We need a gas and oil surge relay, the Buchholz kind, for the pipe between an oil-filled power transformer and its conservator. Builders and repairers of 5 to 20 MVA units keep asking us, because they wait months for one. It must give an alarm when slow gas builds up, and trip the transformer on a rush of oil or when the oil runs low. Alarm between 250 and 300 cm³ of gas, surge trip at 1.0 m/s within 15%, and no false trip from a 10 g, 11 ms knock. Operators want to read the gas quantity from either side and take a sample through a G1/8 male outlet. Fitters want to try both signals without draining, with no more than 30 N from a finger. They also try the alarm with a tyre pump, thread 8V1.

It goes into existing pipework: 185 mm between flange faces, 140 mm flanges, 50 mm bore, six 12 mm holes on 110 mm, pipe rising 2 to 5 degrees. There's 400 mm clear above the pipe's axis, and the works must come out within that. Oil runs from -20 to 100 °C at 1 bar, with a 2.5 bar pressure test. It stands outdoors, IP65. The two circuits are separate, 230 V AC or 220 V DC, carrying 2 A and breaking 400 VA or 250 W, tested at 2.5 kV to earth. Installers bring ring lugs for M6 studs, an earth wire and a cable through an M25 entry. Keep it under 5 kg, since one person holds it up while bolting.

We'd sell 2,000 a year and want to make it for under €200. We're a small foundry and machine shop. Tools have to be simple open-and-shut ones without slides, and two fitters do all the assembly and setting.

The designer's answer:

**Three faults, one chamber**

The relay must tell apart a slow fall of oil level, a further fall into the pipe, and a 1.0 m/s stream. At that speed a 50 mm bore passes about 2 litres a second.

I put an upright chamber of 43 mm inside radius across the pipe. Its area is 58 cm², so 300 cm³ of gas is 52 mm deep. The roof is 119 mm above the pipe's axis and the bore's top 25 mm above it. That leaves 9.4 cm × 58 cm² = 545 cm³, before the works take their share, so the alarm comes long before gas reaches the pipe.

**Getting the works out in 400 mm**

Mounting the floats in the body would mean setting and wiring them deep inside an 86 mm wide chamber. Instead everything that moves or carries current hangs from the cover. The fitters build, wire and set it on the bench, then lower it in.

The works reach 50 mm below the axis when their lowest arm hangs down, and the cover joint is at 113 mm. Lifting them clear of the joint and its dowel takes 168 mm. The tallest cap stands at 177 mm, so removal needs 345 mm. The frame is 2 mm stainless sheet, laser cut and bent, with side plates 36 mm apart, cut away so that light passes from window to window.

**Floats that cannot fill, switches that need no push**

A hollow metal float that leaks will sink and give a false signal. Mine are closed-cell nitrile foam, 30 mm across and 33 long, moulded onto glass-filled nylon holders. Each displaces 19.2 cm³, or 15.8 g of hot oil at 0.82 g/cm³. Foam, brass and arm inside it weigh about 8.6 g, so lift is 1.8 times weight.

When the oil leaves it, a float turns its pivot with less than 2 N mm. A snap switch needing 0.5 N would have to sit within 4 mm of the pivot. A magnet and a reed switch need no contact at all. Each holder swings 45 degrees and carries its magnet up toward a switch outside the side plate. The switches are bought potted, rated 2 A, 400 VA and 250 W DC. Slotted bronze saddles let the fitter shift each by 1.5 mm either way to set the switching point.

The brass slug in each float brings its density nearer to the oil's, so a knock throws it less.

**A surge trip that can be set**

The lower float could serve as the paddle, but then its buoyancy would fix the trip speed. I use a separate flap, with a plate of 13 × 34 mm just behind the top of the inlet. Its drag at 1.0 m/s is ½ × 880 × 1.2 × 0.000442 = 0.23 N, or 13 N mm at 57.5 mm from the pivot. Drag on the stem and faster flow round the plate add to that.

A spring would resist harder as the flap moves. A magnet lets go, so the flap tips decisively. The holding magnet slides in a frame slot and is set on a flow rig. The flap's ramp then turns the lower float's holder, so surge and oil loss share one switch.

**Trying both signals with one finger**

A 4 mm rod passes through the cover in an O-ring and carries two identical nylon fingers. The upper one rests just over the alarm float. The lower one starts 7.5 mm above the flap's tail, so the alarm comes first and the trip proves flap, float and switch together. Stroke is 20 mm. The spring's rate is 70,000 × 0.6⁴ / (8 × 5.6³ × 23) = 0.28 N/mm. It is squeezed 13 mm at rest and 33 mm at the end, so it pushes back with 3.6 to 9.3 N. A tall screw cap guards the button.

The tyre-pump valve stands across the cover from it. The gas cock stands on the conservator side, where a rising pipe gathers the gas.

**Castings without slides**

In grey iron the two flanges alone, 357 cm³, would weigh 1.6 kg more and break the 5 kg limit. So body and cover are A356 aluminium. Pressure die casting cannot take the sand core that the chamber and pipe need, so the body is gravity die cast and then machined, and the cover is made the same way. The cover's cable-entry bosses run down past the parting with draft, which avoids slides. Lid and four window rings are simple enough for pressure dies.

Walls are 5 mm. At 2.5 bar the chamber's hoop stress away from the windows is 0.25 × 43 / 5 = 2.2 MPa. The cover's lift is 0.25 × π × 50² = 1,960 N, or 490 N on each of four M6 screws. Two of these stand inside the terminal box and have bonded seals, because their holes lead to the joint outside its O-ring.

**Seeing the gas**

Two windows on each side show the gas, and the floats as they sink. Toughened glass cannot be engraved afterwards, so I use plain borosilicate. At 8 mm thick, taken as supported at its rim, it sees 1.2 × 0.25 × (26.5/8)² = 3.3 MPa, about half the usual 7 MPa design value. The upper glasses carry ticks 8.5 mm apart, about 50 cm³ each.

**Current through an oil-tight roof**

Four tinned brass M6 studs pass through moulded sleeves, each sealed by one O-ring on the stud and another on the cover. No O-ring touches both. Barriers part the lugs. The switches' PTFE leads are soldered to the stud tails, and each circuit keeps to its own side of the frame.

**Saving tools at 2,000 a year**

The €200 aim decides for shared pieces. One holder and one float serve both levels, one headed pin serves three pivots and three stops, and one terminal bush and one block serve both circuits. Cock, switches, valve core, gland, magnets and screws are bought.

**Order of assembly**

1. Gaskets, glasses, rings, drain plug and dowel go on the painted body.
2. Terminals, cock, rod guide and valve go on the cover.
3. Floats and flap are pivoted in the frame, which is screwed under the cover.
4. Switches are clamped on, soldered and set, the alarm's to close at 275 cm³ of gas. Fingers and rod follow.
5. The cover is lowered on; the dowel allows one way only.
6. After the leak, level, surge and insulation tests come gland, plug, lid and caps.

**Check against the brief**

- Pipe fit: met, with 185 between faces, 140 flanges, 50 bore and six 12 mm holes on 110. The cable gland stands 15 mm past the inlet flange's face, over the next pipe.
- Alarm at 250 to 300 cm³: to be tested. I estimate 260 to 270. A 5 degree slope lowers it by about 21 × tan 5° × 58 cm² = 11 cm³, to the lower limit. So the fitters set the switch to close at 275 cm³ with the relay level, which leaves 264 at 5 degrees; whether the saddle's 1.5 mm reaches that has to be tested before release.
- Surge at 1.0 m/s within 15%: to be tested in cold and hot oil, since the magnet weakens with heat; each relay is set on the rig. Slightly above this speed the stream may draw the lower float down by itself, so the layout serves this one setting.
- Low oil trip: to be tested, expected about 8 mm below the bore's top.
- 10 g knock: to be tested. I expect a float to swing up to 18 degrees, and the trip switch closes a little past 22. That margin is thin. If the knock uses it up, the brass slug must be heavier. The flap works the same switch, so its magnet must hold it through the knock too.
- Reading the gas from either side: partly missed. In the model the window opening still begins 37 mm below the roof, so the first 215 cm³, less what the works displace, cannot be read. Before release the upper windows must reach higher. Moving them up is not enough: their 71 mm rings meet the body's top flange after 11 mm, and 26 mm × 58 cm², about 150 cm³, would still be hidden. So the windows' shape has to be worked out together with that flange and the cover joint, and how much gas still hides above them must be put to the buyer.
- Sample outlet G1/8: met.
- Both signals tried with a finger, under 30 N: to be tested. Spring and 1 bar on the rod give 10.5 N; seal friction, the floats and the holding magnet come on top.
- Tyre pump on 8V1: met, for the alarm only.
- Works out within 400 mm: met, 345.
- 2.5 bar, IP65 and 2.5 kV: to be tested.
- Oil at -20 to 100 °C: to be tested; the nitrile seals are nearest their limit.
- Circuits: met by the switches' ratings, with no margin on current or breaking power.
- M6 studs, earth screw and M25 entry: met.
- Under 5 kg: met, 4.2 kg calculated.
- Under €200: not costed. Shared pieces, slide-free tools and bought fittings serve it, but castings, bought parts and fitters' hours have to be added up before release.
- Two fitters for 2,000 a year: not shown. That is 1,000 relays each, so assembly and setting have to be timed on the first ones.
- Weak spot: the reeds are unshielded and pull in at 3 to 3.5 mT, so a stray field of that strength along them would close them. The transformer builders must be asked what field reaches the relay; if it comes near this, the switches need a magnetic screen, which the model doesn't have yet.

design.py (build123d, millimetres) builds the pieces and their assembly, and ends with product, the parts list, where each made piece names the folder of its shop programs. Its other words: bodies: what moves as one, the first standing still; joins: how the copies of a body hold; joints: a tree, each at 0 in the pose drawn; holds_by: the pair that keeps a setting, or hand, or load; stops: copies that meet at the end of a range; followers: pushed along until they touch; springs: their two ends; order: each copy with the way it comes from, and how far; show: about six seconds of the product at work; stands: false if it is held, hung or bolted down; mounted: what a wall, door or bench holds; part_of: the larger machine; in_place: wound, tied or threaded where it sits; yearly: how many are made in a year; spec: the ratings, loads, sizes and flows of such a product; tools: tool points with their payload; harnesses: wires and cables with their ends, holds and runs, cut to length. Part 1 of 2:

FILE: design.py
"""Buchholz relay DN50 with two floats and a surge flap.

Pieces are drawn as the relay works: Z up from the pipe's axis, oil flowing toward -X, windows along Y."""
from itertools import accumulate
from math import cos, degrees, radians, sin, sqrt, tan

from build123d import *


# Threads: major diameter, pitch
M3, M4, M5, M6, M10 = (3, 0.5), (4, 0.7), (5, 0.8), (6, 1), (10, 1)
M25 = (25, 1.5)  # cable entry, EN 60423
G18, G14 = (9.728, 0.907), (13.157, 1.337)  # G1/8 and G1/4, ISO 228
V5, V8 = (5.2, 0.705), (7.7, 0.794)  # tyre valve threads 5V1 and 8V1, ISO 4570
DRAFT, DIE_DRAFT, MOULD_DRAFT = 1.5, 3, 0.6
SLOPE = tan(radians(DRAFT))
SPOT, CHAMFER = 0.5, 0.5  # depth of spot faces, broken ends
BREAK = 0.3  # the mill breaks the castings' cut edges that a hand meets
LEAD_IN = tan(radians(20))  # slope of edges that an O-ring passes, ISO 3601-2

# Body; the flanges mate with the 50 mm British relay pattern
LENGTH, FLANGE_D, FLANGE_T, FLANGE_DRAFT, BORE = 185, 140, 14, 1, 50
BOLT_CIRCLE, BOLT_HOLE = 110, 12
NECK_D, RIB_T, WALL, BLEND, EDGE = 60, 11, 5, 3, 1.5
CHAMBER_R, FLOOR_Z, DISH = 43, -50, 6
TOP_Z, TOP_T, TOP_FOOT, COVER_D, COVER_CIRCLE = 113, 6, 97, 125, 112
RIB = [(40, -38), (82, -52), (82, 66), (68, 67, 8), (57, 108, 7), (40, 108)]
WAIST_R, WEB_W, ROOT = 5, 12, 2  # blend between two window bosses, web over them, small fillets
COVER_SEAL, GROOVE_W, GROOVE_DEEP = (93, 3), 4, 2.4
DRAIN_Z, DRAIN_BOSS = -66, 22
DOWEL_AT, DOWEL_D, DOWEL_L = (-COVER_CIRCLE / 2, 0), 4, 10  # the cover goes on one way only
DOWEL_SEAT, DOWEL_HOLE, DOWEL_DEEP = 3.98, 4.5, 6

# Windows
WINDOW_ZS, WINDOW_Y, WINDOW_BORE = (60, -12), 61, 44
RING_D, RING_T, RING_MOUTH, RING_BORE, RING_CIRCLE = 71, 8, 50, 46, 62
RING_HOLE, RING_SINK_D, RING_SINK, RING_TAP = 3.4, 6.9, 5, 8.5
RING_POCKET_W, RING_POCKET = 4, 5
GLASS_D, GLASS_T, SEAT_D = 53, 8, 55
GASKET_T, GASKET_SET, GASKET_LIP = 2, 1.6, 4  # gaskets: free, squeezed, height of the lip
SQUEEZE = (GASKET_T - GASKET_SET) / 2
SEAT_DEEP = GLASS_T + 2 * GASKET_SET
TICKS, TICK_PITCH, TICK_L, TICK_W, TICK_DEEP = 5, 8.5, 13, 1, 0.2  # about 50 cm3 of gas from tick to tick

# Cover and terminal box
RIM_Z, DECK_Z, DECK_R = 125, 128, 49
ROOF_Z, BOX_FLOOR = 119, 119
BOX_X, BOX_TOP, LID_SCREWS, BOX_R = 33, 157, (58, 111), 5.5
BOX_WALL, POST_R, LID_TAP = 4.5, 8, 11
ENTRY_Z, ENTRY_W, PLUG_X, PLUG_Y, GLAND_X = 133, 37, 38, 70, 81
ROD_AT, AIR_AT, COCK_AT = (-11.5, 35), (-23, -33), (-43, -17)
COCK_Z, COCK_BOSS, COCK_SPOT, COCK_TURN = 132, 25, 22, -8
COCK_TAP, COCK_PORT, PORT_TAP, PORT_SPOT = 11, 16, 11.5, 14
ARROW_AT, ARROW, ARROW_H = (-37.5, 20), [(0, 0), (10, -5), (7, 0), (10, 5)], 0.8  # points to the conservator
PAIRS, TERMINAL_PITCH = [(23.5, 9.5), (23.5, -9.5)], 18  # trip on terminals 1 and 2, alarm on 3 and 4
TERMINALS = [(x + s * TERMINAL_PITCH / 2, y) for x, y in PAIRS for s in (-1, 1)]
TERMINAL_HOLE, TERMINAL_SPOT, TERMINAL_SEAT = 9.5, 16, 19.5  # faced below and above
BUSH_SEAL, BUSH_GLAND_D, BUSH_GLAND = (9, 2), 14.5, 1.5
EARTH_AT, EARTH_Z, EARTH_BOSS, EARTH_TAP = (55, -22), 130, 14, 11
FRAME_SCREWS, FRAME_TAP = [(x, y) for y in (-28.5, 28.5) for x in (2, 14)], 9
SCREW_HOLE, SCREW_SPOT = 6.6, 12
BOX_SEAT_Z = 127.5  # two cover screws stand in the box, on bonded seals
SCREW_SEAL, SCREW_LIP_D, SCREW_LIP = (8.25, 11, 1), 6.7, 0.15  # steel ring, its rubber lip

# Lid
LID_R, LID_T, LID_BOSS, LID_HOLE = 7, 7, 11, 5.5
LID_WALL, LID_STOP = 3, 4  # the corners, left bare, bear on the box, earth the lid and limit the gasket's squeeze
LID_GASKET = [(BOX_R - 1, LID_STOP + 0.5), (BOX_R - BOX_WALL, POST_R)]  # outer and inner edge
EYE_X, EYE_D, EYE_HOLE, EYE_T = -37.5, 10, 3, 5

# Plated fittings: hexagon across flats and its height, thread lengths below and above it
FIBRE_T, FIBRE_SET = 1, 0.9  # fibre rings: free, squeezed
SEAL_RING, COCK_RING, ENTRY_SEAL = (10.2, 13.5, FIBRE_T), (13.2, 21.5, FIBRE_T), (25.2, 31, FIBRE_T)
PORT_Z = DECK_Z - SPOT + FIBRE_SET
PORT_AF, PORT_HEX, PORT_DOWN, PORT_UP, AIR_UP = 14, 5, 10, 7, 9.5
PORT_TOP, AIR_TOP = PORT_HEX + PORT_UP, PORT_HEX + AIR_UP
NIPPLE_AF, NIPPLE_HEX, NIPPLE_DOWN, NIPPLE_UP, NIPPLE_BORE = 16, 3, 8, 7, 5
GUIDE = (PORT_AF, PORT_HEX, (M10, PORT_DOWN), (M10, PORT_UP))
AIR_VALVE = (PORT_AF, PORT_HEX, (M10, PORT_DOWN - 2), (V8, AIR_UP))
NIPPLE = (NIPPLE_AF, NIPPLE_HEX, (G14, NIPPLE_DOWN), (G18, NIPPLE_UP))
RELIEF, LEAD = 2, 0.8  # width of thread reliefs; their depth and the chamfers, in pitches
TEST_CAP, GAS_CAP = (12, 43.5, M10, 8.5), (13, 12.5, G18, 8.5)  # across, long, thread, its depth
AIR_CAP, AIR_CAP_MOUTH, CAP_SEAL = (12, 13, V8, 9.7), (8, 2), (3, 7, 2.5)  # it seals on the valve's mouth
CAP_END, CAP_EDGE = 2, 0.8
KNURL, KNURL_TEETH, KNURL_DEEP = 8, 40, 0.2
CORE_THREAD, CORE_SEAT, CORE_TAPER, AIR_BORE = 8, 9.5, 17, 3.85  # core chamber, ISO 20562
CORE_CONE = (V5[0] - V5[1] - AIR_BORE) / 2 / tan(radians(CORE_TAPER / 2))
CORE_DEEP, CORE_L, CORE_HEAD, CORE_LIFT = 14, 11.5, 4, 1.5
CORE_Z = PORT_Z + AIR_TOP - CORE_DEEP

# Bought cock and cable entries
COCK_AF, COCK_L, STEM_Z, COCK_FOOT = 19, 26.5, 13, COCK_Z - SPOT + FIBRE_SET
COCK_MALE, COCK_FEMALE, COCK_BORE, COCK_BALL, COCK_STEM = 9, 9, 5, 8.5, 4
LEVER, LEVER_W = [(-10, 5), (-19, -2), (-23, -15), (-19.5, -22), (-10, -19)], 10
ENTRY_THREAD, GLAND_L, GLAND_BORE = 8, 26, 17.5

# Floats and flap; angles run from +X toward +Z
PIVOTS = [(5, 71), (4, 19), (28.5, -40)]  # alarm float, trip float, flap
FLOAT_D, FLOAT_W, FLOAT_ROUND, FLOAT_ARM, FLOAT_SWING = 30, 33, 11, 26, 45
FLOAT_DENSITY = 0.3  # g/cm3, hard closed-cell nitrile
HOLDER_TUBE, HOLDER_STOP = (15, 25), (11, 113)  # radius, angle
FLAP_TUBE, FLAP_STOP, FLAP_SWING = (36, 166), (23, 172), 20
PLATE_AT, PLATE_H, PLATE_T, PLATE_ANGLE = (3.5, 57.5), 13, 2, 75  # the flap's plate covers the top of the inlet and shields the trip float
FLAP_KNEE, FLAP_GUSSET = 53, 9
RAMP_TOP, RAMP_ANGLE, RAMP_L = (10.3, 70.7), 48, 20  # two fifths into its swing the flap starts to lift the trip float's tube
HUB_D, HUB_L, HUB_BORE, WEB_T, ARM_W = 8, 34.8, 4.2, 2.4, 7
SLEEVE_D, SLEEVE_BORE, STOP_PLAY, STOP_RIM = 6, 4.2, 0.3, 2  # sleeves on the stop pins keep the cheeks apart
TUBE_D, TUBE_L, TUBE_BORE = 11.5, 34, 7
MAGNET_D, MAGNET_L, POCKET_D, POCKET_Z = 8, 4, 8.1, 12.8  # the cheek keeps each magnet in its pocket
WEIGHT_D, WEIGHT_L, WEIGHT_SEAT = 8, 6, 7.92  # brass in each float's middle steadies it against shock
HOLDING_MAGNET, HOLDING_Z = (4, 10, 5), -17  # it is set in its slot to let the flap go at 1 m/s
PIN_D, PIN_L, PIN_HEAD_D, PIN_HEAD, PIN_HOLE = 4, 43, 7, 1.3, 4.3

# Test rod
ROD_D, ROD_BORE, ROD_THREAD, STROKE = 4, 4.1, 7, 20
CLIP_D, CLIP_T, CLIP_GROOVE = 3.2, 0.6, 0.7  # DIN 6799
ROD_SEAL, ROD_GLAND_D, ROD_GLAND_W, ROD_GLAND_LEAD = (4, 1.5), 6.5, 2, 1
SEAL_BUSH_D, SEAL_BUSH_L, SEAL_COLLAR_D, SEAL_COLLAR = 6.53, 4.5, 8, 1
ROD_GLAND_Z = SEAL_BUSH_L - PORT_DOWN
SPRING_D, SPRING_WIRE, SPRING_POCKET_D, SPRING_POCKET = 6.2, 0.6, 6.5, 10
SPRING_COILS, SPRING_FREE = 23, 52
BUTTON_D, BUTTON_L, BUTTON_POCKET = 8.5, 13.5, 9
BUTTON_Z, SPRING_Z = PORT_Z + PORT_TOP + STROKE, PORT_Z + PORT_TOP - SPRING_POCKET
SPRING_L = SPRING_POCKET + STROKE + BUTTON_POCKET
FINGERS = [(PIVOTS[0][1] + 25, -10), (PIVOTS[2][1] + 22, 10)]  # height, turn: alarm just past half stroke, then the flap trips
FINGER_H, FINGER_T, FINGER_L = 5, 2.5, 41
ROD_Z = FINGERS[1][0] - 3
ROD_L, ROD_CONE = BUTTON_Z + BUTTON_L - ROD_Z, (ROD_D - M3[0]) / 2 / LEAD_IN
ROD_GROOVES = [PORT_Z - PORT_DOWN - SEAL_COLLAR - CLIP_GROOVE, *(z + dz for z, _ in FINGERS for dz in (FINGER_H, -CLIP_GROOVE))]

# Frame and switches
FRAME_T, FRAME_BEND, FRAME_CORNER, FRAME_IN, FRAME_BACK = 2, 2, 3, 18, 37
FRAME_OUT, FRAME_ROUND = FRAME_IN + FRAME_T, FRAME_BEND + FRAME_T
BACK_ZS, FOOT_XS, FOOT_Y, FOOT_HOLE = (34, 92), (-3, 19), 33.5, 4.5
CHEEK_FRONT, CHEEK_SPINE, CHEEK_BACK, CHEEK_TOP, CHEEK_STEP, CHEEK_LOW = -19.5, 21, 32.5, 108.5, 96, -47
UPPER_BAY = [(CHEEK_FRONT, 72), (-3, 72), (1, 66), (CHEEK_SPINE, 66), (CHEEK_SPINE, 43), (1, 43), (-4, 54), (CHEEK_FRONT, 54)]
LOWER_BAY = [(CHEEK_FRONT, 7), (CHEEK_SPINE, 7), (CHEEK_SPINE, -32), (-3.5, -32), (-3.5, -9), (-14, -9)]  # light passes from window to window
CHEEK = [(x, z, FRAME_CORNER) for x, z in ((CHEEK_FRONT, CHEEK_TOP), *UPPER_BAY, *LOWER_BAY, (-14, CHEEK_LOW), (CHEEK_BACK, CHEEK_LOW))]
SHOULDER = [(CHEEK_BACK, CHEEK_STEP, FRAME_CORNER), (FOOT_XS[1], CHEEK_STEP, FRAME_CORNER)]  # the leads cross here
SLOT_W, SLOT_L = FINGER_T + 1, FINGER_H + STROKE + 2
PIN_GROOVE = 2 * FRAME_OUT + 0.5
REED_D, REED_L, REED_X, REED_UP = 8, 56, -1, 19  # each switch closes a little past half its float's swing
REED_SIDES = (-1, 1)  # alarm, trip: each on the cheek under its own terminals, so that the circuits never cross
CLAMP_X, CLAMP_W, CLAMP_L, CLAMP_T, CLAMP_BEND, CLAMP_PINCH = -14, 12, 30, 0.5, 1, 0.2
CLAMP_HOLES, CLAMP_SLIDE = [(0, -10.5), (0, 10.5)], 3  # slots set the switching point

# Wiring
WIRE, WIRE_COLOURS, WIRE_PITCH, AMPS = "0.75 mm2 PTFE 600 V", ("brown", "white"), 1.8, 2
ALARM_ARCH = (CHEEK_BACK - 5, -FRAME_OUT - 1, CHEEK_STEP + 7)  # the longer alarm lead is led through here
TIE_SPAN, TIE_W, TIE_T, TIE_HEAD, TIE_SLOT = 5, 2.5, 1, (4.5, 3.6, 4.5), (2, 3.5)
TIE_X, TIE_ZS = CHEEK_SPINE + TIE_SPAN / 2, (61, 91)  # the lower tie goes round the edge of the bay
SHEATH_D, SHEATH_ZS = 3.9, (TIE_ZS[0] - 5, CHEEK_STEP + 2)  # the trip leads' sleeving runs on past the shoulder's cut edge
SHEATH_Y = FRAME_OUT + SHEATH_D / 2

# Terminals
BUSH_T, BUSH_BOSS, BUSH_PAD_W, BUSH_PAD, BUSH_BORE = 4.5, 12.5, 18, 1, 6.2
BUSH_SLEEVE_D, BUSH_SLEEVE = 9, 13  # through the cover and on into the block
BARRIER_T, BARRIER_H, BARRIER_YS = 1.8, 15, (-9.2, 16)
STUD_SEAL, STUD_GLAND_D, STUD_GLAND, STUD_GLAND_LEAD = (6, 1.5), 8.4, 2.5, 0.9
STUD_L, STUD_THREAD, STUD_AF, STUD_HEAD, STUD_TAIL_D, STUD_TAIL = 40, 19.5, 10, 2.5, 3.2, 4
STUD_TIP_D, STUD_TIP_ROUND = 4.5, 0.5
STUD_CONE = (M6[0] - STUD_TIP_D) / 2 / LEAD_IN
TAIL_GROOVE_D, TAIL_GROOVE_W, TAIL_GROOVE_Z = 2.6, 1.5, -5.5
BLOCK_D, BLOCK_T, BLOCK_AF, BLOCK_SOCKET, BRIDGE_W = 14.5, 8, 10.25, 5.5, 8
STUD_Z = ROOF_Z + SPOT - BLOCK_T
SOLDER_Z = STUD_Z + TAIL_GROOVE_Z + TAIL_GROOVE_W / 2

UP = (Align.CENTER, Align.CENTER, Align.MIN)
DOWN = (Align.CENTER, Align.CENTER, Align.MAX)
FLIP = Rot(180, 0, 0)
LYING = Location((0, 0, FLANGE_D / 2), (90, 0, 0))


def polar(r, angle, centre=(0, 0)):
    return centre[0] + r * cos(radians(angle)), centre[1] + r * sin(radians(angle))


BOLTS = [polar(BOLT_CIRCLE / 2, a) for a in range(0, 360, 60)]
COVER_SCREWS = [polar(COVER_CIRCLE / 2, a) for a in (135, 225, 315, 45)]
SCREW_SEATS = [(COVER_SCREWS[:2], RIM_Z), (COVER_SCREWS[2:], BOX_SEAT_Z)]
RING_SCREWS = [polar(RING_CIRCLE / 2, a) for a in (30, 150, 270)]
QUARTERS = [(1, 1), (-1, 1), (-1, -1), (1, -1)]
LID_CORNERS = [(i * LID_SCREWS[0] / 2, j * LID_SCREWS[1] / 2) for i, j in QUARTERS]
STOP_PINS = [polar(*stop, at) for stop, at in zip((HOLDER_STOP, HOLDER_STOP, FLAP_STOP), PIVOTS)]
SLOTS = [(ROD_AT[0] + (ROD_AT[1] - FRAME_IN - FRAME_T / 2) * tan(radians(turn)), z + (FINGER_H - STROKE) / 2) for z, turn in FINGERS]
FLOAT_AT = polar(FLOAT_ARM, 180 - FLOAT_SWING / 2)
SIDES = [Plane((0, s * WINDOW_Y, 0), (-s, 0, 0), (0, s, 0)) for s in (1, -1)]
WINDOWS = [Plane(side.location * Pos(0, z)) for z in WINDOW_ZS for side in SIDES]
PLUG_FACE = Plane((PLUG_X, PLUG_Y, ENTRY_Z), (-1, 0, 0), (0, 1, 0))
GLAND_FACE = Plane((GLAND_X, 0, ENTRY_Z), (0, 1, 0), (1, 0, 0))
SPARE_FACE = Plane((PLUG_X, (ENTRY_Z - TOP_Z) * SLOPE - PLUG_Y, ENTRY_Z), (1, 0, 0), (0, -1, SLOPE))
ENTRIES = [(PLUG_FACE, 15), (GLAND_FACE, 19.5)]  # face, depth through the wall
REEDS = [(REED_X, s * (FRAME_OUT + REED_D / 2), z + REED_UP) for (_, z), s in zip(PIVOTS, REED_SIDES)]
CLAMPS = [Plane((x + CLAMP_X, s * FRAME_OUT, z + REED_UP), (1, 0, 0), (0, s, 0)) for (x, z), s in zip(PIVOTS, REED_SIDES)]
TIE_SLOTS = [(TIE_X + s * (TIE_SPAN + TIE_SLOT[0]) / 2, z) for z in TIE_ZS for s in (-1, 1)][1:]


def drill(d, depth):
    """A flat-ended hole down from each current location."""
    Cylinder(d / 2, depth, align=DOWN, mode=Mode.SUBTRACT)


def tap(thread, depth):
    """A blind tapped hole, drilled two pitches deeper."""
    d, pitch = thread
    drill(d, depth)
    drill(d - pitch, depth + 2 * pitch)


def tap_drill(thread):
    return round(thread[0] - thread[1], 1)


def outline(*points):
    """A polygon; a point's third number rounds that corner."""
    with BuildSketch() as sketch:
        Polygon(*[p[:2] for p in points], align=None)
        for p in points:
            if len(p) == 3:
                fillet(sketch.vertices().sort_by_distance((p[0], p[1], 0))[0], p[2])
    return sketch.sketch


def turned(*points):
    """An outline of (radius, height) revolved about Z."""
    with BuildPart() as part:
        with BuildSketch(Plane.XZ):
            add(outline(*points))
        revolve(axis=Axis.Z)
    return part.part


def gland(d, depth, lead):
    """The room for an O-ring, down from z = 0, with a lead-in."""
    return turned((0, 0), (0, -depth), (d / 2, -depth), (d / 2, -lead), (d / 2 + lead * LEAD_IN, 0))


def drafted(sketch, height, angle):
    """A sketch extruded up or down from z = 0, its sides leaning in by angle."""
    with BuildPart() as part:
        extrude(sketch, height, dir=(0, 0, 1))
        draft(part.faces().filter_by(Axis.Z, reverse=True), Plane.XY, angle if height > 0 else -angle)
    return part.part


def hexagon(af, z, height, corners=None):
    """A hexagon with its corners chamfered at 30 degrees, or turned off to a diameter."""
    r, drop = (corners / 2, 0.3) if corners else (0.6 * af, 0.1 * af * tan(radians(30)))
    flat = r - drop if corners else af / 2 + 0.01
    with BuildPart() as part:
        with BuildSketch(Plane.XY.offset(z)):
            RegularPolygon(af / 2, 6, major_radius=False)
        extrude(amount=height)
        top = z + height
        add(turned((0, z), (flat, z), (r, z + drop), (r, top - drop), (flat, top), (0, top)), mode=Mode.INTERSECT)
    return part.part


# ---- Housing

def window_bosses():
    """The two bosses of one side, run together like a figure of eight."""
    high, low = WINDOW_ZS
    x, z = sqrt((RING_D / 2 + WAIST_R) ** 2 - ((high - low) / 2) ** 2), (high + low) / 2
    with BuildSketch() as eight:
        with Locations((0, high), (0, low)):
            Circle(RING_D / 2)
        Polygon((0, high), (-x, z), (0, low), (x, z), align=None)
        with Locations((x, z), (-x, z)):
            Circle(WAIST_R, mode=Mode.SUBTRACT)
    return drafted(eight.sketch, -0.6 * WINDOW_Y, -DRAFT)


def pipe():
    """Necks and flanges; the flanges' backs have draft toward +Y."""
    end, rim = LENGTH / 2, FLANGE_D / 2 + 1
    back = end - FLANGE_T
    with BuildPart() as part:
        Cylinder(FLANGE_D / 2, LENGTH, rotation=(0, 90, 0))
        with BuildSketch():
            Trapezoid(2 * (back + FLANGE_DRAFT), 2 * rim, 90 - degrees(FLANGE_DRAFT / rim), rotation=180)
        extrude(amount=rim, both=True, mode=Mode.SUBTRACT)
        fillet(part.faces().filter_by(GeomType.PLANE).edges(), EDGE)
        Cylinder(NECK_D / 2, LENGTH - FLANGE_T, rotation=(0, 90, 0))
        fillet(part.edges(Select.NEW), BLEND)
    return part.part


def neck_ribs():
    with BuildPart() as ribs:
        with BuildSketch(Plane.XZ):
            add(outline(*RIB))
        extrude(amount=RIB_T / 2, both=True)
        free = ribs.edges().filter_by(Axis.Y, reverse=True).filter_by_position(Axis.X, RIB[0][0] + 1, RIB[1][0] - 1)
        fillet(free, RIB_T / 2 - 0.5)
        mirror(about=Plane.YZ)
    return ribs.part


def body_outside():
    r, base = CHAMBER_R + WALL, FLOOR_Z - WALL
    with BuildPart() as body:
        add(turned((0, DRAIN_Z), (DRAIN_BOSS / 2, DRAIN_Z), (DRAIN_BOSS / 2 + 1, base - DISH, BLEND), (r, base, BLEND),
                   (r, TOP_Z), (0, TOP_Z)))
        with Locations(*SIDES):
            add(window_bosses())
        fillet(body.edges(Select.NEW), BLEND)
        add(pipe())
        fillet(body.edges(Select.NEW), BLEND)
        add(neck_ribs())
        fillet(body.edges(Select.NEW), ROOT)
        add(turned((0, TOP_FOOT), (r - 1, TOP_FOOT), (COVER_D / 2, TOP_Z - TOP_T, EDGE), (COVER_D / 2, TOP_Z), (0, TOP_Z)))
        fillet(body.edges(Select.NEW), EDGE)
        with BuildSketch(Plane.XZ):  # webs from the upper windows to the top flange
            with Locations((0, TOP_FOOT + 4)):
                Rectangle(WEB_W + 2 * WINDOW_Y * SLOPE, TOP_Z - TOP_FOOT + 2)
        extrude(amount=1 - WINDOW_Y, taper=DRAFT)
        split(bisect_by=Plane.XZ, keep=Keep.BOTTOM)
        mirror(about=Plane.XZ)
    return body.part


def body_room(past=0):
    """What the sand core leaves; it runs on past each opening."""
    with BuildPart() as room:
        add(turned((0, FLOOR_Z - DISH), (DRAIN_BOSS / 2, FLOOR_Z - DISH), (CHAMBER_R, FLOOR_Z, BLEND),
                   (CHAMBER_R, TOP_Z + past), (0, TOP_Z + past)))
        Cylinder(BORE / 2, LENGTH + 2 * past, rotation=(0, 90, 0))
        for face in WINDOWS:
            with BuildSketch(face.offset(-WINDOW_Y / 2)):
                Circle(WINDOW_BORE / 2 + (WINDOW_Y / 2 - SEAT_DEEP) * SLOPE)
            extrude(amount=WINDOW_Y / 2 + past, taper=DRAFT)
    return room.part


def make_body():
    with BuildPart() as body:
        add(body_outside())
        add(body_room(), mode=Mode.SUBTRACT)
        with Locations(Plane.YZ.offset(LENGTH / 2), Plane.YZ.offset(FLANGE_T + 2 - LENGTH / 2)), Locations(*BOLTS):
            drill(BOLT_HOLE, FLANGE_T + 2)
        with Locations(*WINDOWS):
            drill(SEAT_D, SEAT_DEEP)
            with Locations(*RING_SCREWS):
                tap(M3, RING_TAP)
        with BuildSketch(Plane.XY.offset(TOP_Z)):
            Circle((sum(COVER_SEAL) + GROOVE_W) / 2)
            Circle((sum(COVER_SEAL) - GROOVE_W) / 2, mode=Mode.SUBTRACT)
        extrude(amount=-GROOVE_DEEP, mode=Mode.SUBTRACT)
        with Locations((0, 0, TOP_Z)), Locations(*COVER_SCREWS):
            drill(M6[0], TOP_Z - TOP_FOOT)
        with Locations((*DOWEL_AT, TOP_Z)):
            drill(DOWEL_SEAT, DOWEL_DEEP)
            drill(DOWEL_D - 0.2, DOWEL_DEEP + 1)
        with Locations((0, 0, FLOOR_Z)):
            drill(M10[0], FLOOR_Z - DRAIN_Z)
    return body.part


def make_window_ring():
    with BuildPart() as ring:
        add(turned((RING_BORE / 2, 0), (RING_D / 2, 0), (RING_D / 2 - RING_T * SLOPE, RING_T, 0.8), (RING_MOUTH / 2, RING_T, EDGE)))
        with BuildSketch(Plane.XY.offset(RING_T)):
            with Locations(*RING_SCREWS):
                Circle(RING_SINK_D / 2)
        extrude(amount=-RING_SINK, taper=DIE_DRAFT, mode=Mode.SUBTRACT)
        with Locations(*RING_SCREWS):
            Cone(RING_HOLE / 2, RING_HOLE / 2 + 0.15, RING_T - RING_SINK, align=UP, mode=Mode.SUBTRACT)
        with BuildSketch():  # pockets underneath keep the wall even
            for start in (45, 165, 285):
                SlotArc(Edge.make_circle(RING_CIRCLE / 2 - 0.5, start_angle=start, end_angle=start + 90), RING_POCKET_W)
        extrude(amount=RING_POCKET, taper=2 * DIE_DRAFT, mode=Mode.SUBTRACT)
        fillet(ring.edges(Select.LAST).group_by(Axis.Z)[-1], 1)
    return ring.part


def make_plain_glass():
    with BuildPart() as glass:
        Cylinder(GLASS_D / 2, GLASS_T, align=UP)
    return glass.part


def scale_lines():
    """Centre and size of each engraved line: a spine, and ticks to either side in turn."""
    ticks = [((-1) ** k * TICK_L / 2, (k - TICKS // 2) * TICK_PITCH, TICK_L, TICK_W) for k in range(TICKS)]
    return [(0, 0, TICK_W, (TICKS - 1) * TICK_PITCH + TICK_W), *ticks]


def make_scale_glass():
    """The scale faces the oil, whose pressure puts that face in compression."""
    with BuildPart() as glass:
        add(make_plain_glass())
        for x, y, w, h in scale_lines():
            with Locations((x, y, GLASS_T)):
                Box(w, h, TICK_DEEP, align=DOWN, mode=Mode.SUBTRACT)
    return glass.part


def make_window_gasket():
    """One lies on each face of a glass; its lip keeps the rim off the metal."""
    bore, glass, seat = RING_BORE / 2 - 0.5, GLASS_D / 2, SEAT_D / 2
    return turned((bore, 0), (seat, 0), (seat, GASKET_LIP), (glass, GASKET_LIP), (glass, GASKET_T), (bore, GASKET_T))


def box_corners(reach, post=None):
    """The box seen from above, so far outside its screws; with post, it passes that far inside them."""
    x, y = LID_CORNERS[0]
    corner = [(x + reach, y + reach, reach)]
    if post:
        corner = [(x + reach, y - post, ROOT), (x - post, y - post, 0.8 * post), (x - post, y + reach, ROOT)]
    return [(i * u, j * v, r) for i, j in QUARTERS for u, v, r in corner[::i * j]]


def box_plan(reach, post=None):
    return outline(*box_corners(reach, post))


def entry_outline(r):
    """A cable entry's boss: round above, and drafted down past the parting."""
    (x, y), low = polar(r, DRAFT), TOP_Z - ENTRY_Z - BLEND
    foot = x + (y - low) * SLOPE
    with BuildSketch() as sketch:
        with BuildLine():
            ThreePointArc((x, y), (0, r), (-x, y))
            Polyline((-x, y), (-foot, low), (foot, low), (x, y))
        make_face()
    return sketch.sketch


def entry_boss():
    with BuildPart() as boss:
        extrude(entry_outline(ENTRY_W / 2), ENTRY_W / 2, dir=(0, 0, -1))
        fillet(boss.edges().group_by(Axis.Z)[-1].sort_by(Axis.Y)[1:], EDGE)
    return boss.part


def gas_dome():
    """The hollow under the cover, with two pads left for the frame."""
    with BuildSketch() as dome:
        Circle(CHAMBER_R)
        with Locations((sum(FOOT_XS) / 2, CHAMBER_R), (sum(FOOT_XS) / 2, -CHAMBER_R)):
            Rectangle(FOOT_XS[1] - FOOT_XS[0], 2 * (CHAMBER_R - FRAME_OUT - 1), mode=Mode.SUBTRACT)
        fillet(dome.vertices().filter_by(lambda v: abs(v.Y) > 1), BLEND)
    hollow = drafted(dome.sketch, ROOF_Z - TOP_Z, DIE_DRAFT)
    return hollow.fillet(1, hollow.edges().group_by(Axis.Z)[-1])


def cover_casting():
    r, low = COVER_D / 2, TOP_Z - WALL
    with BuildPart() as cover:
        with Locations((BOX_X, 0, BOX_TOP)):
            add(drafted(box_plan(BOX_R), low - BOX_TOP, -DRAFT))
        with Locations(PLUG_FACE, GLAND_FACE, SPARE_FACE):
            add(entry_boss())
        fillet(cover.edges(Select.NEW).filter_by_position(Axis.Z, TOP_Z, BOX_TOP), ROOT)
        split(bisect_by=Plane.XY.offset(TOP_Z))
        add(turned((0, TOP_Z), (r, TOP_Z), (r - (RIM_Z - TOP_Z) * SLOPE, RIM_Z, EDGE),
                   (DECK_R + EDGE, RIM_Z, BLEND), (DECK_R - EDGE, DECK_Z, BLEND), (0, DECK_Z)))
        fillet(cover.edges(Select.NEW).filter_by_position(Axis.Z, TOP_Z + 1, BOX_TOP), ROOT)
        with Locations(COCK_AT):
            add(turned((0, RIM_Z - 1), (COCK_BOSS / 2 + 1, RIM_Z - 1), (COCK_BOSS / 2, COCK_Z, 1), (0, COCK_Z)))
        fillet(cover.edges(Select.NEW), ROOT)
        with Locations((BOX_X, 0, BOX_TOP)):
            add(drafted(box_plan(BOX_R - BOX_WALL, POST_R), BOX_FLOOR - BOX_TOP, DRAFT), mode=Mode.SUBTRACT)
        fillet(cover.edges(Select.LAST).group_by(Axis.Z)[0], 0.9)
        with BuildSketch(Plane.XZ.rotated((0, 0, -90))):  # the deck runs on inside the box
            add(outline((0, TOP_Z), (DECK_R + 1, TOP_Z), (DECK_R - 1, DECK_Z, ROOT), (0, DECK_Z)))
        revolve(axis=Axis.Z, revolution_arc=180)
        with BuildSketch(Plane.XY.offset(BOX_FLOOR)):  # seats of the two screws in the box
            with PolarLocations(COVER_CIRCLE / 2 - WALL, 2, -45, 180):
                SlotCenterToCenter(2 * WALL, SCREW_SPOT + BLEND)
        extrude(amount=BOX_SEAT_Z - BOX_FLOOR, taper=DIE_DRAFT)
        with BuildSketch(Plane((*EARTH_AT, BOX_FLOOR))):
            SlotCenterToCenter(2 * WALL, EARTH_BOSS)
        extrude(amount=EARTH_Z - BOX_FLOOR, taper=DIE_DRAFT)
        with BuildSketch(Plane((*ARROW_AT, DECK_Z))):
            Polygon(*ARROW, align=None)
        extrude(amount=ARROW_H)
        with Locations((0, 0, TOP_Z)):
            add(gas_dome(), mode=Mode.SUBTRACT)
    return cover.part


def make_cover():
    with BuildPart() as cover:
        add(cover_casting())
        with Locations((0, 0, DECK_Z)):
            for places, z in SCREW_SEATS:
                with Locations(*places):
                    drill(SCREW_SPOT, DECK_Z - z + SPOT)
                    drill(SCREW_HOLE, DECK_Z - TOP_Z)
            with Locations(ROD_AT, AIR_AT):
                drill(PORT_SPOT, SPOT)
                drill(M10[0], PORT_TAP)
                drill(tap_drill(M10), DECK_Z - TOP_Z)
            with Locations(*TERMINALS):
                drill(BUSH_GLAND_D, SPOT + BUSH_GLAND)
                drill(TERMINAL_HOLE, DECK_Z - ROOF_Z)
        with BuildSketch(Plane.XY.offset(DECK_Z)), Locations(*PAIRS):
            SlotCenterToCenter(TERMINAL_PITCH, TERMINAL_SEAT)
        extrude(amount=-SPOT, mode=Mode.SUBTRACT)
        with Locations(Pos(*DOWEL_AT, TOP_Z) * FLIP):
            drill(DOWEL_HOLE, DOWEL_DEEP)
        with Locations((0, 0, ROOF_Z + SPOT)), Locations(*TERMINALS):
            drill(TERMINAL_SPOT, 2 * SPOT)
        with Locations((*COCK_AT, COCK_Z)):  # the port opens sideways into the top of the gas dome
            drill(COCK_SPOT, SPOT)
            drill(G14[0], COCK_TAP)
            drill(tap_drill(G14), COCK_PORT)
        with Locations((BOX_X, 0, BOX_TOP)), Locations(*LID_CORNERS):
            tap(M5, LID_TAP)
        with Locations((*EARTH_AT, EARTH_Z)):
            drill(SCREW_SPOT, SPOT)
            tap(M5, EARTH_TAP)
        with Locations(*FRAME_SCREWS), Locations(Pos(0, 0, TOP_Z) * FLIP):
            tap(M4, FRAME_TAP)
        for face, depth in ENTRIES:
            with Locations(face):
                drill(M25[0], depth)
    return cover.part


def make_lid():
    with BuildPart() as lid:
        add(drafted(box_plan(LID_R), LID_T, DIE_DRAFT))
        fillet(lid.edges().group_by(Axis.Z)[-1], EDGE)
        with Locations(*LID_CORNERS):
            add(turned((0, 0), (LID_R + 0.2, 0), (LID_R - 0.4, LID_BOSS, 1), (0, LID_BOSS)))
        fillet(lid.edges(Select.NEW), 2.5)
        with BuildSketch():  # eye for a sealing wire
            SlotCenterPoint((EYE_X + 1, 0), (EYE_X, 0), EYE_D)
        extrude(amount=EYE_T, taper=DIE_DRAFT)
        with Locations((EYE_X, 0)):
            Cone(EYE_HOLE / 2, EYE_HOLE / 2 + 0.5, LID_T, align=UP, mode=Mode.SUBTRACT)
        add(drafted(box_plan(BOX_R - 0.3, LID_STOP), GASKET_SET, DIE_DRAFT), mode=Mode.SUBTRACT)
        add(drafted(box_plan(BOX_R - BOX_WALL, POST_R), LID_T - LID_WALL, 2 * DIE_DRAFT), mode=Mode.SUBTRACT)
        fillet(lid.edges(Select.LAST).group_by(Axis.Z)[-1], 1)
        with Locations(*LID_CORNERS):
            Cone(LID_HOLE / 2, LID_HOLE / 2 + 0.5, LID_BOSS, align=UP, mode=Mode.SUBTRACT)
    return lid.part


def make_lid_gasket():
    with BuildPart() as gasket:
        with BuildSketch():
            add(box_plan(*LID_GASKET[0]))
            add(box_plan(*LID_GASKET[1]), mode=Mode.SUBTRACT)
        extrude(amount=GASKET_T)
    return gasket.part


def make_washer(bore, d, t):
    with BuildPart() as washer:
        Cylinder(d / 2, t, align=UP)
        Hole(bore / 2)
    return washer.part


# ---- Plated fittings

def spigot(thread, length):
    """Outline of a male thread, from its relief to its chamfered tip; the thin tyre valve's runs out with no relief."""
    r, lead = thread[0] / 2, LEAD * thread[1]
    root = [(r, 0)] if thread == V8 else [(r - lead, 0), (r - lead, RELIEF), (r, RELIEF)]
    return [*root, (r, length - lead), (r - lead, length)]


def fitting(af, height, below, above):
    """A hexagon on z = 0 with a male thread at each end."""
    with BuildPart() as part:
        add(hexagon(af, 0, height))
        add(turned((0, 0), *spigot(*below), (0, below[1])), rotation=(180, 0, 0))
        with Locations((0, 0, height)):
            add(turned((0, 0), *spigot(*above), (0, above[1])))
    return part.part


def make_rod_guide():
    with BuildPart() as guide:
        add(fitting(*GUIDE))
        Hole(ROD_BORE / 2)
        with Locations((0, 0, PORT_TOP)):
            drill(SPRING_POCKET_D, SPRING_POCKET)
        with Locations(Pos(0, 0, -PORT_DOWN) * FLIP):
            add(gland(ROD_GLAND_D, SEAL_BUSH_L + ROD_GLAND_W, ROD_GLAND_LEAD), mode=Mode.SUBTRACT)
    return guide.part


def make_seal_bush():
    """It shuts the rod's O-ring in from below."""
    r, bore, collar = SEAL_BUSH_D / 2, ROD_BORE / 2, SEAL_COLLAR_D / 2
    return turned((bore, -SEAL_COLLAR), (collar, -SEAL_COLLAR), (collar, 0), (r, 0),
                  (r, SEAL_BUSH_L - 0.2), (r - 0.2, SEAL_BUSH_L), (bore, SEAL_BUSH_L))


def make_air_valve():
    with BuildPart() as valve:
        add(fitting(*AIR_VALVE))
        Hole(AIR_BORE / 2)
        with Locations((0, 0, AIR_TOP)):
            drill(V5[0], CORE_THREAD)
            drill(tap_drill(V5), CORE_SEAT)
        with Locations((0, 0, AIR_TOP - CORE_SEAT)):  # the core's sealing band wedges in here
            Cone(AIR_BORE / 2, tap_drill(V5) / 2, CORE_CONE, align=DOWN, mode=Mode.SUBTRACT)
    return valve.part


def make_gas_nipple():
    with BuildPart() as nipple:
        add(fitting(*NIPPLE))
        Hole(NIPPLE_BORE / 2)
    return nipple.part


def cap(d, length, thread, tapped, mouth=None):
    """A blind screw cap, knurled at its closed end."""
    with BuildPart() as part:
        Cylinder(d / 2, length, align=UP)
        chamfer(part.edges().group_by(Axis.Z)[-1], CAP_EDGE)
        with BuildSketch(Plane.XY.offset(length - KNURL)), PolarLocations(d / 2, KNURL_TEETH):
            RegularPolygon(KNURL_DEEP, 4)
        extrude(amount=KNURL - CAP_END, mode=Mode.SUBTRACT)
        with Locations(FLIP):
            drill(thread[0], tapped)
            drill(tap_drill(thread), length - CAP_END)
            if mouth:
                drill(*mouth)
    return part.part


def make_test_cap():
    return cap(*TEST_CAP)


def make_air_cap():
    return cap(*AIR_CAP, AIR_CAP_MOUTH)


def make_gas_cap():
    return cap(*GAS_CAP)


# ---- Test rod

def make_test_rod():
    """It goes in from below, thin end first, so that no groove passes its seal."""
    r, end, neck = ROD_D / 2, M3[0] / 2, ROD_L - ROD_THREAD - 1
    with BuildPart() as rod:
        add(turned((0, 0), (r - CHAMFER, 0), (r, CHAMFER), (r, neck - ROD_CONE), (end, neck),
                   (end, ROD_L - CHAMFER), (end - CHAMFER, ROD_L), (0, ROD_L)))
        with Locations(*[(0, 0, z - ROD_Z) for z in ROD_GROOVES]):
            add(make_washer(CLIP_D, 2 * ROD_D, CLIP_GROOVE), mode=Mode.SUBTRACT)
    return rod.part


def make_test_button():
    with BuildPart() as button:
        Cylinder(BUTTON_D / 2, BUTTON_L, align=UP)
        chamfer(button.edges().group_by(Axis.Z)[-1], CAP_EDGE)
        Hole(M3[0] / 2)
        with Locations(FLIP):
            drill(SPRING_POCKET_D, BUTTON_POCKET)
    return button.part


def make_test_finger():
    with BuildPart() as finger:
        with BuildSketch(Plane.XY.offset(FINGER_H / 2)) as plan:
            Circle(HUB_D / 2)
            with Locations((0, -FINGER_L / 2)):
                SlotOverall(FINGER_L, FINGER_T, rotation=90)
            fillet(plan.vertices().filter_by(lambda v: -HUB_D < v.Y < -1), EDGE)
        extrude(amount=FINGER_H / 2, both=True)
        Hole(ROD_BORE / 2)
    return finger.part


def make_test_spring():
    return make_washer(SPRING_D - 2 * SPRING_WIRE, SPRING_D, SPRING_L)


# ---- Floats, flap and frame

def stop_arc(stop, swing):
    """Centre line of the slot in which a stop sleeve ends the swing both ways."""
    (r, angle), short = stop, degrees(STOP_PLAY / stop[0])
    return Edge.make_circle(r, start_angle=angle - swing + short, end_angle=angle - short)


def rocker(web, stop, swing, tube, plate=None):
    """A hub and a tube for a magnet, on a web in the parting plane."""
    (x, y), lean, mouth = polar(*tube), tan(radians(MOULD_DRAFT)), TUBE_L / 2
    with BuildPart() as part:
        with BuildSketch():
            add(web)
            SlotCenterPoint((x / 2, y / 2), (x, y), ARM_W)
            SlotArc(stop_arc(stop, swing), SLEEVE_D + 2 * (STOP_PLAY + STOP_RIM))
            SlotArc(stop_arc(stop, swing), SLEEVE_D + 2 * STOP_PLAY, mode=Mode.SUBTRACT)
        extrude(amount=WEB_T / 2)
        with BuildSketch():
            Circle(HUB_D / 2)
        extrude(amount=HUB_L / 2, taper=MOULD_DRAFT)
        with BuildSketch(), Locations((x, y)):
            Circle(TUBE_D / 2)
        extrude(amount=mouth, taper=MOULD_DRAFT)
        if plate:
            add(drafted(plate, mouth, MOULD_DRAFT))
        Cone(HUB_BORE / 2, (HUB_BORE + HUB_L * lean) / 2, HUB_L / 2, align=UP, mode=Mode.SUBTRACT)
        with Locations((x, y)):
            add(turned((0, WEB_T / 2), (TUBE_BORE / 2 - POCKET_Z * lean, WEB_T / 2), (TUBE_BORE / 2, POCKET_Z), (POCKET_D / 2, POCKET_Z),
                       (POCKET_D / 2 + MAGNET_L * lean, mouth), (0, mouth)), mode=Mode.SUBTRACT)
        mirror(about=Plane.XY)
    return part.part


def make_magnet_holder():
    with BuildSketch() as web:
        SlotCenterPoint((FLOAT_AT[0] / 2, FLOAT_AT[1] / 2), FLOAT_AT, ARM_W)
        Polygon((0, 0), polar(*HOLDER_TUBE), polar(*HOLDER_STOP), FLOAT_AT, align=None)
        with Locations(FLOAT_AT):  # eye for the counterweight; the foam keys round both
            Circle(WEIGHT_D / 2 + STOP_RIM)
            Circle(WEIGHT_SEAT / 2, mode=Mode.SUBTRACT)
    return rocker(web.sketch, HOLDER_STOP, FLOAT_SWING, HOLDER_TUBE)


def make_counterweight():
    with BuildPart() as weight:
        Cylinder(WEIGHT_D / 2, WEIGHT_L)
    return weight.part


def float_insert():
    return make_magnet_holder() + Pos(FLOAT_AT) * make_counterweight()


def float_outside():
    with BuildPart() as egg:
        with Locations(FLOAT_AT):
            Cylinder(FLOAT_D / 2, FLOAT_W)
        fillet(egg.edges().filter_by(GeomType.CIRCLE), FLOAT_ROUND)
    return egg.part


def make_float():
    with BuildPart() as part:
        add(float_outside())
        add(float_insert(), mode=Mode.SUBTRACT)
    return part.part


def make_surge_flap():
    """A light plate on a stem that ends in a ramp; its tail is held up by a magnet and pressed down by the test rod."""
    half, foot = ARM_W / 2, polar(-RAMP_L, RAMP_ANGLE, RAMP_TOP)
    with BuildSketch() as plate, Locations(PLATE_AT):
        SlotOverall(PLATE_H, PLATE_T, rotation=PLATE_ANGLE)
    web = outline((half, 0), (half, FLAP_KNEE), (*polar(STOP_RIM, RAMP_ANGLE - 90, RAMP_TOP), 0.8), (*RAMP_TOP, 0.8),
                  (*foot, BLEND), (foot[0], FLAP_GUSSET), polar(FLAP_GUSSET, FLAP_TUBE[1]))
    return rocker(web, FLAP_STOP, FLAP_SWING, FLAP_TUBE, plate.sketch)


def make_stop_sleeve():
    return make_washer(SLEEVE_BORE, SLEEVE_D, 2 * FRAME_IN)


def make_pivot_pin():
    with BuildPart() as pin:
        Cylinder(PIN_D / 2, PIN_L, align=UP)
        chamfer(pin.edges().group_by(Axis.Z)[-1], CHAMFER)
        Cylinder(PIN_HEAD_D / 2, PIN_HEAD, align=DOWN)
        chamfer(pin.edges().group_by(Axis.Z)[0], CHAMFER)
        with Locations((0, 0, PIN_GROOVE)):
            add(make_washer(CLIP_D, 2 * PIN_D, CLIP_GROOVE), mode=Mode.SUBTRACT)
    return pin.part


def make_frame():
    with BuildPart() as frame:
        with BuildSketch(Plane.XZ.offset(-FRAME_OUT)):  # cheek
            add(outline(*CHEEK, *SHOULDER, (FOOT_XS[1], CHEEK_TOP)))
            with Locations(*PIVOTS, *STOP_PINS):
                Circle(PIN_HOLE / 2, mode=Mode.SUBTRACT)
            with Locations(*SLOTS):
                RectangleRounded(SLOT_W, SLOT_L, CHAMFER, mode=Mode.SUBTRACT)
        extrude(amount=FRAME_T)
        with BuildSketch(Plane.XY.offset(BACK_ZS[0])):  # rear wall
            inside, start = FRAME_BACK - FRAME_T, FRAME_BACK - 2 * FRAME_ROUND
            add(outline((FRAME_BACK, 0), (FRAME_BACK, FRAME_OUT, FRAME_ROUND), (start, FRAME_OUT),
                        (start, FRAME_IN), (inside, FRAME_IN, FRAME_BEND), (inside, 0)))
        extrude(amount=BACK_ZS[1] - BACK_ZS[0])
        with BuildSketch(Plane.YZ.offset(FOOT_XS[0])):  # foot
            inside, start = TOP_Z - FRAME_T, TOP_Z - 2 * FRAME_ROUND
            add(outline((FOOT_Y, TOP_Z), (FRAME_IN, TOP_Z, FRAME_ROUND), (FRAME_IN, start),
                        (FRAME_OUT, start), (FRAME_OUT, inside, FRAME_BEND), (FOOT_Y, inside)))
        extrude(amount=FOOT_XS[1] - FOOT_XS[0])
        fillet(frame.edges().filter_by(Axis.Z).group_by(Axis.Y)[-1], FRAME_CORNER)
        mirror(about=Plane.XZ)
        with Locations((0, 0, TOP_Z)), Locations(*FRAME_SCREWS):
            drill(FOOT_HOLE, FRAME_T)
        with Locations(*CLAMPS), Locations(*CLAMP_HOLES):
            drill(M3[0], FRAME_T)
        with BuildSketch(Plane.XZ.offset(-FRAME_OUT)), Locations(*TIE_SLOTS):
            RectangleRounded(*TIE_SLOT, CHAMFER)
        extrude(amount=FRAME_T, mode=Mode.SUBTRACT)
    return frame.part


def make_switch_clamp():
    """A saddle, a little lower than the switch that it presses onto the cheek."""
    r, top = REED_D / 2, REED_D - CLAMP_PINCH
    with BuildPart() as clamp:
        with BuildSketch(Plane.YZ):
            add(outline((r, top - r), (r, 0, CLAMP_BEND + CLAMP_T), (CLAMP_L / 2, 0), (CLAMP_L / 2, CLAMP_T),
                        (r + CLAMP_T, CLAMP_T, CLAMP_BEND), (r + CLAMP_T, top - r)))
            mirror(about=Plane.YZ)
        extrude(amount=CLAMP_W / 2, both=True)
        with BuildSketch(Plane((0, r + CLAMP_T / 2, top - r))):
            Rectangle(CLAMP_W, CLAMP_T)
        revolve(axis=Axis((0, 0, top - r), (1, 0, 0)), revolution_arc=180)
        with BuildSketch(), Locations(*CLAMP_HOLES):
            SlotCenterToCenter(CLAMP_SLIDE, RING_HOLE, rotation=90)
        extrude(amount=CLAMP_T, mode=Mode.SUBTRACT)
    return clamp.part

# ---- Terminals

def make_terminal_bush():
    """Sleeves for two studs, under a tray whose barriers part the lugs and keep them from turning."""
    (back, front), floor, lean = BARRIER_YS, BUSH_PAD + BARRIER_T, BUSH_SLEEVE * tan(radians(MOULD_DRAFT))
    with BuildPart() as bush:
        with BuildSketch():
            SlotCenterToCenter(TERMINAL_PITCH, BUSH_PAD_W)
        extrude(amount=BUSH_PAD)
        with Locations((0, (back + front) / 2, BUSH_PAD)):
            Box(2 * TERMINAL_PITCH + BARRIER_T, front - back, BARRIER_T, align=UP)
        with BuildSketch(mode=Mode.PRIVATE) as barriers:
            with Locations((0, back + BARRIER_T / 2)):
                Rectangle(2 * TERMINAL_PITCH, BARRIER_T)
            with Locations((0, (back + front) / 2)), GridLocations(TERMINAL_PITCH, 0, 3, 1):
                Rectangle(BARRIER_T, front - back)
        with Locations((0, 0, floor)):
            add(drafted(barriers.sketch, BARRIER_H, MOULD_DRAFT))
        with GridLocations(TERMINAL_PITCH, 0, 2, 1):
            Cylinder(BUSH_BOSS / 2, BUSH_T, align=UP)
            Cone(BUSH_SLEEVE_D / 2 - lean, BUSH_SLEEVE_D / 2, BUSH_SLEEVE, align=DOWN)
            Cone(BUSH_BORE / 2 + lean, BUSH_BORE / 2, BUSH_SLEEVE, align=DOWN, mode=Mode.SUBTRACT)
            with Locations((0, 0, BUSH_T)):
                drill(BUSH_BORE, BUSH_T)
                add(gland(STUD_GLAND_D, STUD_GLAND, STUD_GLAND_LEAD), mode=Mode.SUBTRACT)
    return bush.part


def make_terminal_block():
    """It takes a bush's two sleeves; the heads lie in hexagon pockets, so that no stud turns with its nut."""
    r, bore, socket, top = BLOCK_D / 2, BUSH_BORE / 2, TERMINAL_HOLE / 2, BLOCK_T + STUD_HEAD
    with BuildPart() as block:
        with GridLocations(TERMINAL_PITCH, 0, 2, 1):
            add(turned((socket, 0), (r - 0.1, 0), (r, (BLOCK_SOCKET + BLOCK_T) / 2), (r - 0.1, top), (bore, top),
                       (bore, BLOCK_SOCKET), (socket - 0.1, BLOCK_SOCKET)))
        with Locations((0, 0, BLOCK_SOCKET)):
            Box(BRIDGE_W, BRIDGE_W, BLOCK_T - BLOCK_SOCKET, align=UP)
        with BuildSketch(Plane.XY.offset(BLOCK_T)), GridLocations(TERMINAL_PITCH, 0, 2, 1):
            RegularPolygon(BLOCK_AF / 2, 6, major_radius=False)
        extrude(amount=STUD_HEAD, mode=Mode.SUBTRACT)
    return block.part


def make_terminal_stud():
    """An M6 stud for a ring lug, with a solder tail under its head; its O-ring slides on over the rounded cone at its tip."""
    r = M6[0] / 2
    with BuildPart() as stud:
        add(turned((0, 0), (r, 0), (r, STUD_L - STUD_CONE), (STUD_TIP_D / 2, STUD_L, STUD_TIP_ROUND), (0, STUD_L)))
        with BuildSketch():
            RegularPolygon(STUD_AF / 2, 6, major_radius=False)
        extrude(amount=-STUD_HEAD)
        Cylinder(STUD_TAIL_D / 2, STUD_HEAD + STUD_TAIL, align=DOWN)
        with Locations((0, 0, TAIL_GROOVE_Z)):  # the lead is wrapped in here
            add(make_washer(TAIL_GROOVE_D, 2 * STUD_TAIL_D, TAIL_GROOVE_W), mode=Mode.SUBTRACT)
    return stud.part


# ---- Bought parts

def shank(d, length):
    return turned((0, 0), (0, -length), (0.38 * d, -length), (d / 2, 0.12 * d - length), (d / 2, 0))


def make_socket_screw(d, length):
    head, key = {3: (5.5, 2.5), 4: (7, 3), 5: (8.5, 4), 6: (10, 5)}[d]
    with BuildPart() as screw:
        Cylinder(head / 2, d, align=UP)
        chamfer(screw.edges().group_by(Axis.Z)[-1], 0.08 * d)
        add(shank(d, length))
        with BuildSketch(Plane.XY.offset(d)):
            RegularPolygon(key / 2, 6, major_radius=False)
        extrude(amount=-0.55 * d, mode=Mode.SUBTRACT)
    return screw.part


def make_lid_screw():
    with BuildPart() as screw:
        add(hexagon(8, 0, 3.5))
        add(shank(5, 20))
        with Locations((0, 0, 3.5)):  # indented head
            drill(6.2, 0.2)
    return screw.part


def make_nut(height):
    with BuildPart() as nut:
        add(hexagon(10, 0, height))
        Hole(M6[0] / 2)
    return nut.part


def make_dowel():
    with BuildPart() as dowel:
        Cylinder(DOWEL_D / 2, DOWEL_L, align=UP)
        chamfer(dowel.edges().filter_by(GeomType.CIRCLE), 0.4)
    return dowel.part


def make_lock_nut():
    with BuildPart() as nut:
        add(hexagon(5.5, 0, 2.4))
        with Locations((0, 0, 2.4)):
            Cone(2.6, 2.2, 1.6, align=UP)
        Hole(M3[0] / 2)
    return nut.part


def make_spring_washer(bore, d, t):
    with BuildPart() as washer:
        add(make_washer(bore, d, t))
        with Locations(Location((d / 2, 0, t / 2), (30, 0, 0))):
            Box(d / 2, 0.3, 4 * t, mode=Mode.SUBTRACT)
    return washer.part


def make_clip():
    with BuildPart() as clip:
        add(make_washer(CLIP_D, 7, CLIP_T))
        with Locations((CLIP_D, 0)):
            Box(2 * CLIP_D, 0.85 * CLIP_D, 4 * CLIP_T, mode=Mode.SUBTRACT)
    return clip.part


def make_o_ring(bore, cord):
    with BuildPart() as ring:
        Torus((bore + cord) / 2, cord / 2)
    return ring.part


def make_screw_seal_lip():
    r, web, t = SCREW_LIP_D / 2, SCREW_SEAL[0] / 2, SCREW_SEAL[2]
    return turned((r, t / 2), (r + 0.2, -SCREW_LIP), (r + 0.4, -SCREW_LIP), (web, 0), (web, t), (r + 0.4, t + SCREW_LIP), (r + 0.2, t + SCREW_LIP))


def make_magnet():
    with BuildPart() as magnet:
        Cylinder(MAGNET_D / 2, MAGNET_L, align=UP)
    return magnet.part


def make_reed_switch():
    """The bulb is potted in a tube; both leads leave at +X."""
    with BuildPart() as reed:
        Cylinder(REED_D / 2, REED_L, rotation=(0, 90, 0))
        fillet(reed.edges().filter_by(GeomType.CIRCLE), 1)
    return reed.part


def make_cable_tie():
    """Drawn shut round the sleeved leads, which run along Z, and a bridge of the cheek."""
    r = SHEATH_D / 2
    with BuildSketch() as held:
        Circle(r)
        with Locations((0, -r - FRAME_T / 2)):
            Rectangle(TIE_SPAN, FRAME_T)
        Polygon((r, 0), (-r, 0), (-TIE_SPAN / 2, -r), (TIE_SPAN / 2, -r), align=None)
    with BuildPart() as tie:
        with BuildSketch():
            offset(held.sketch, TIE_T)
        extrude(amount=TIE_W / 2, both=True)
        with Locations((0, r + TIE_HEAD[1] / 2, 0)):
            Box(*TIE_HEAD)
        extrude(held.sketch, TIE_W, both=True, mode=Mode.SUBTRACT)
    return tie.part


def make_drain_plug():
    with BuildPart() as plug:
        add(shank(M10[0], 8))
        Cylinder(7, 3, align=UP)
        add(hexagon(10, 2, 7))
    return plug.part


def make_cock_body():
    with BuildPart() as body:
        add(hexagon(COCK_AF, 0, COCK_L), rotation=(0, 0, 30))
        add(shank(G14[0], COCK_MALE))
        Hole(COCK_BORE / 2)
        with Locations((0, 0, COCK_L)):
            drill(G14[0], COCK_FEMALE)
        with Locations(Location((0, 0, STEM_Z), (0, 90, 0))):
            Sphere(COCK_BALL / 2 + 0.05, mode=Mode.SUBTRACT)
            drill(COCK_STEM + 0.1, COCK_AF)
    return body.part


def make_cock_lever():
    """Lever, stem and ball, drawn shut."""
    half, (_, tail), (_, knee), (_, tip) = LEVER_W / 2, LEVER[0], LEVER[2], LEVER[3]
    with BuildPart() as lever:
        with BuildSketch():
            Polygon(*LEVER, align=None)
        extrude(amount=half, both=True)
        with BuildSketch(Plane.YZ):
            Polygon((tail, half), (knee, half), (tip, half - 2), (tip, 2 - half), (knee, -half), (tail, -half), align=None)
        extrude(amount=-2 * COCK_AF, mode=Mode.INTERSECT)
        with Locations(Rot(0, 90, 0)):
            Sphere(COCK_BALL / 2)
            Cylinder(COCK_STEM / 2, COCK_AF / 2 + 1, align=DOWN)
        Cylinder(COCK_BORE / 2, COCK_BALL, rotation=(90, 0, 0), mode=Mode.SUBTRACT)
    return lever.part
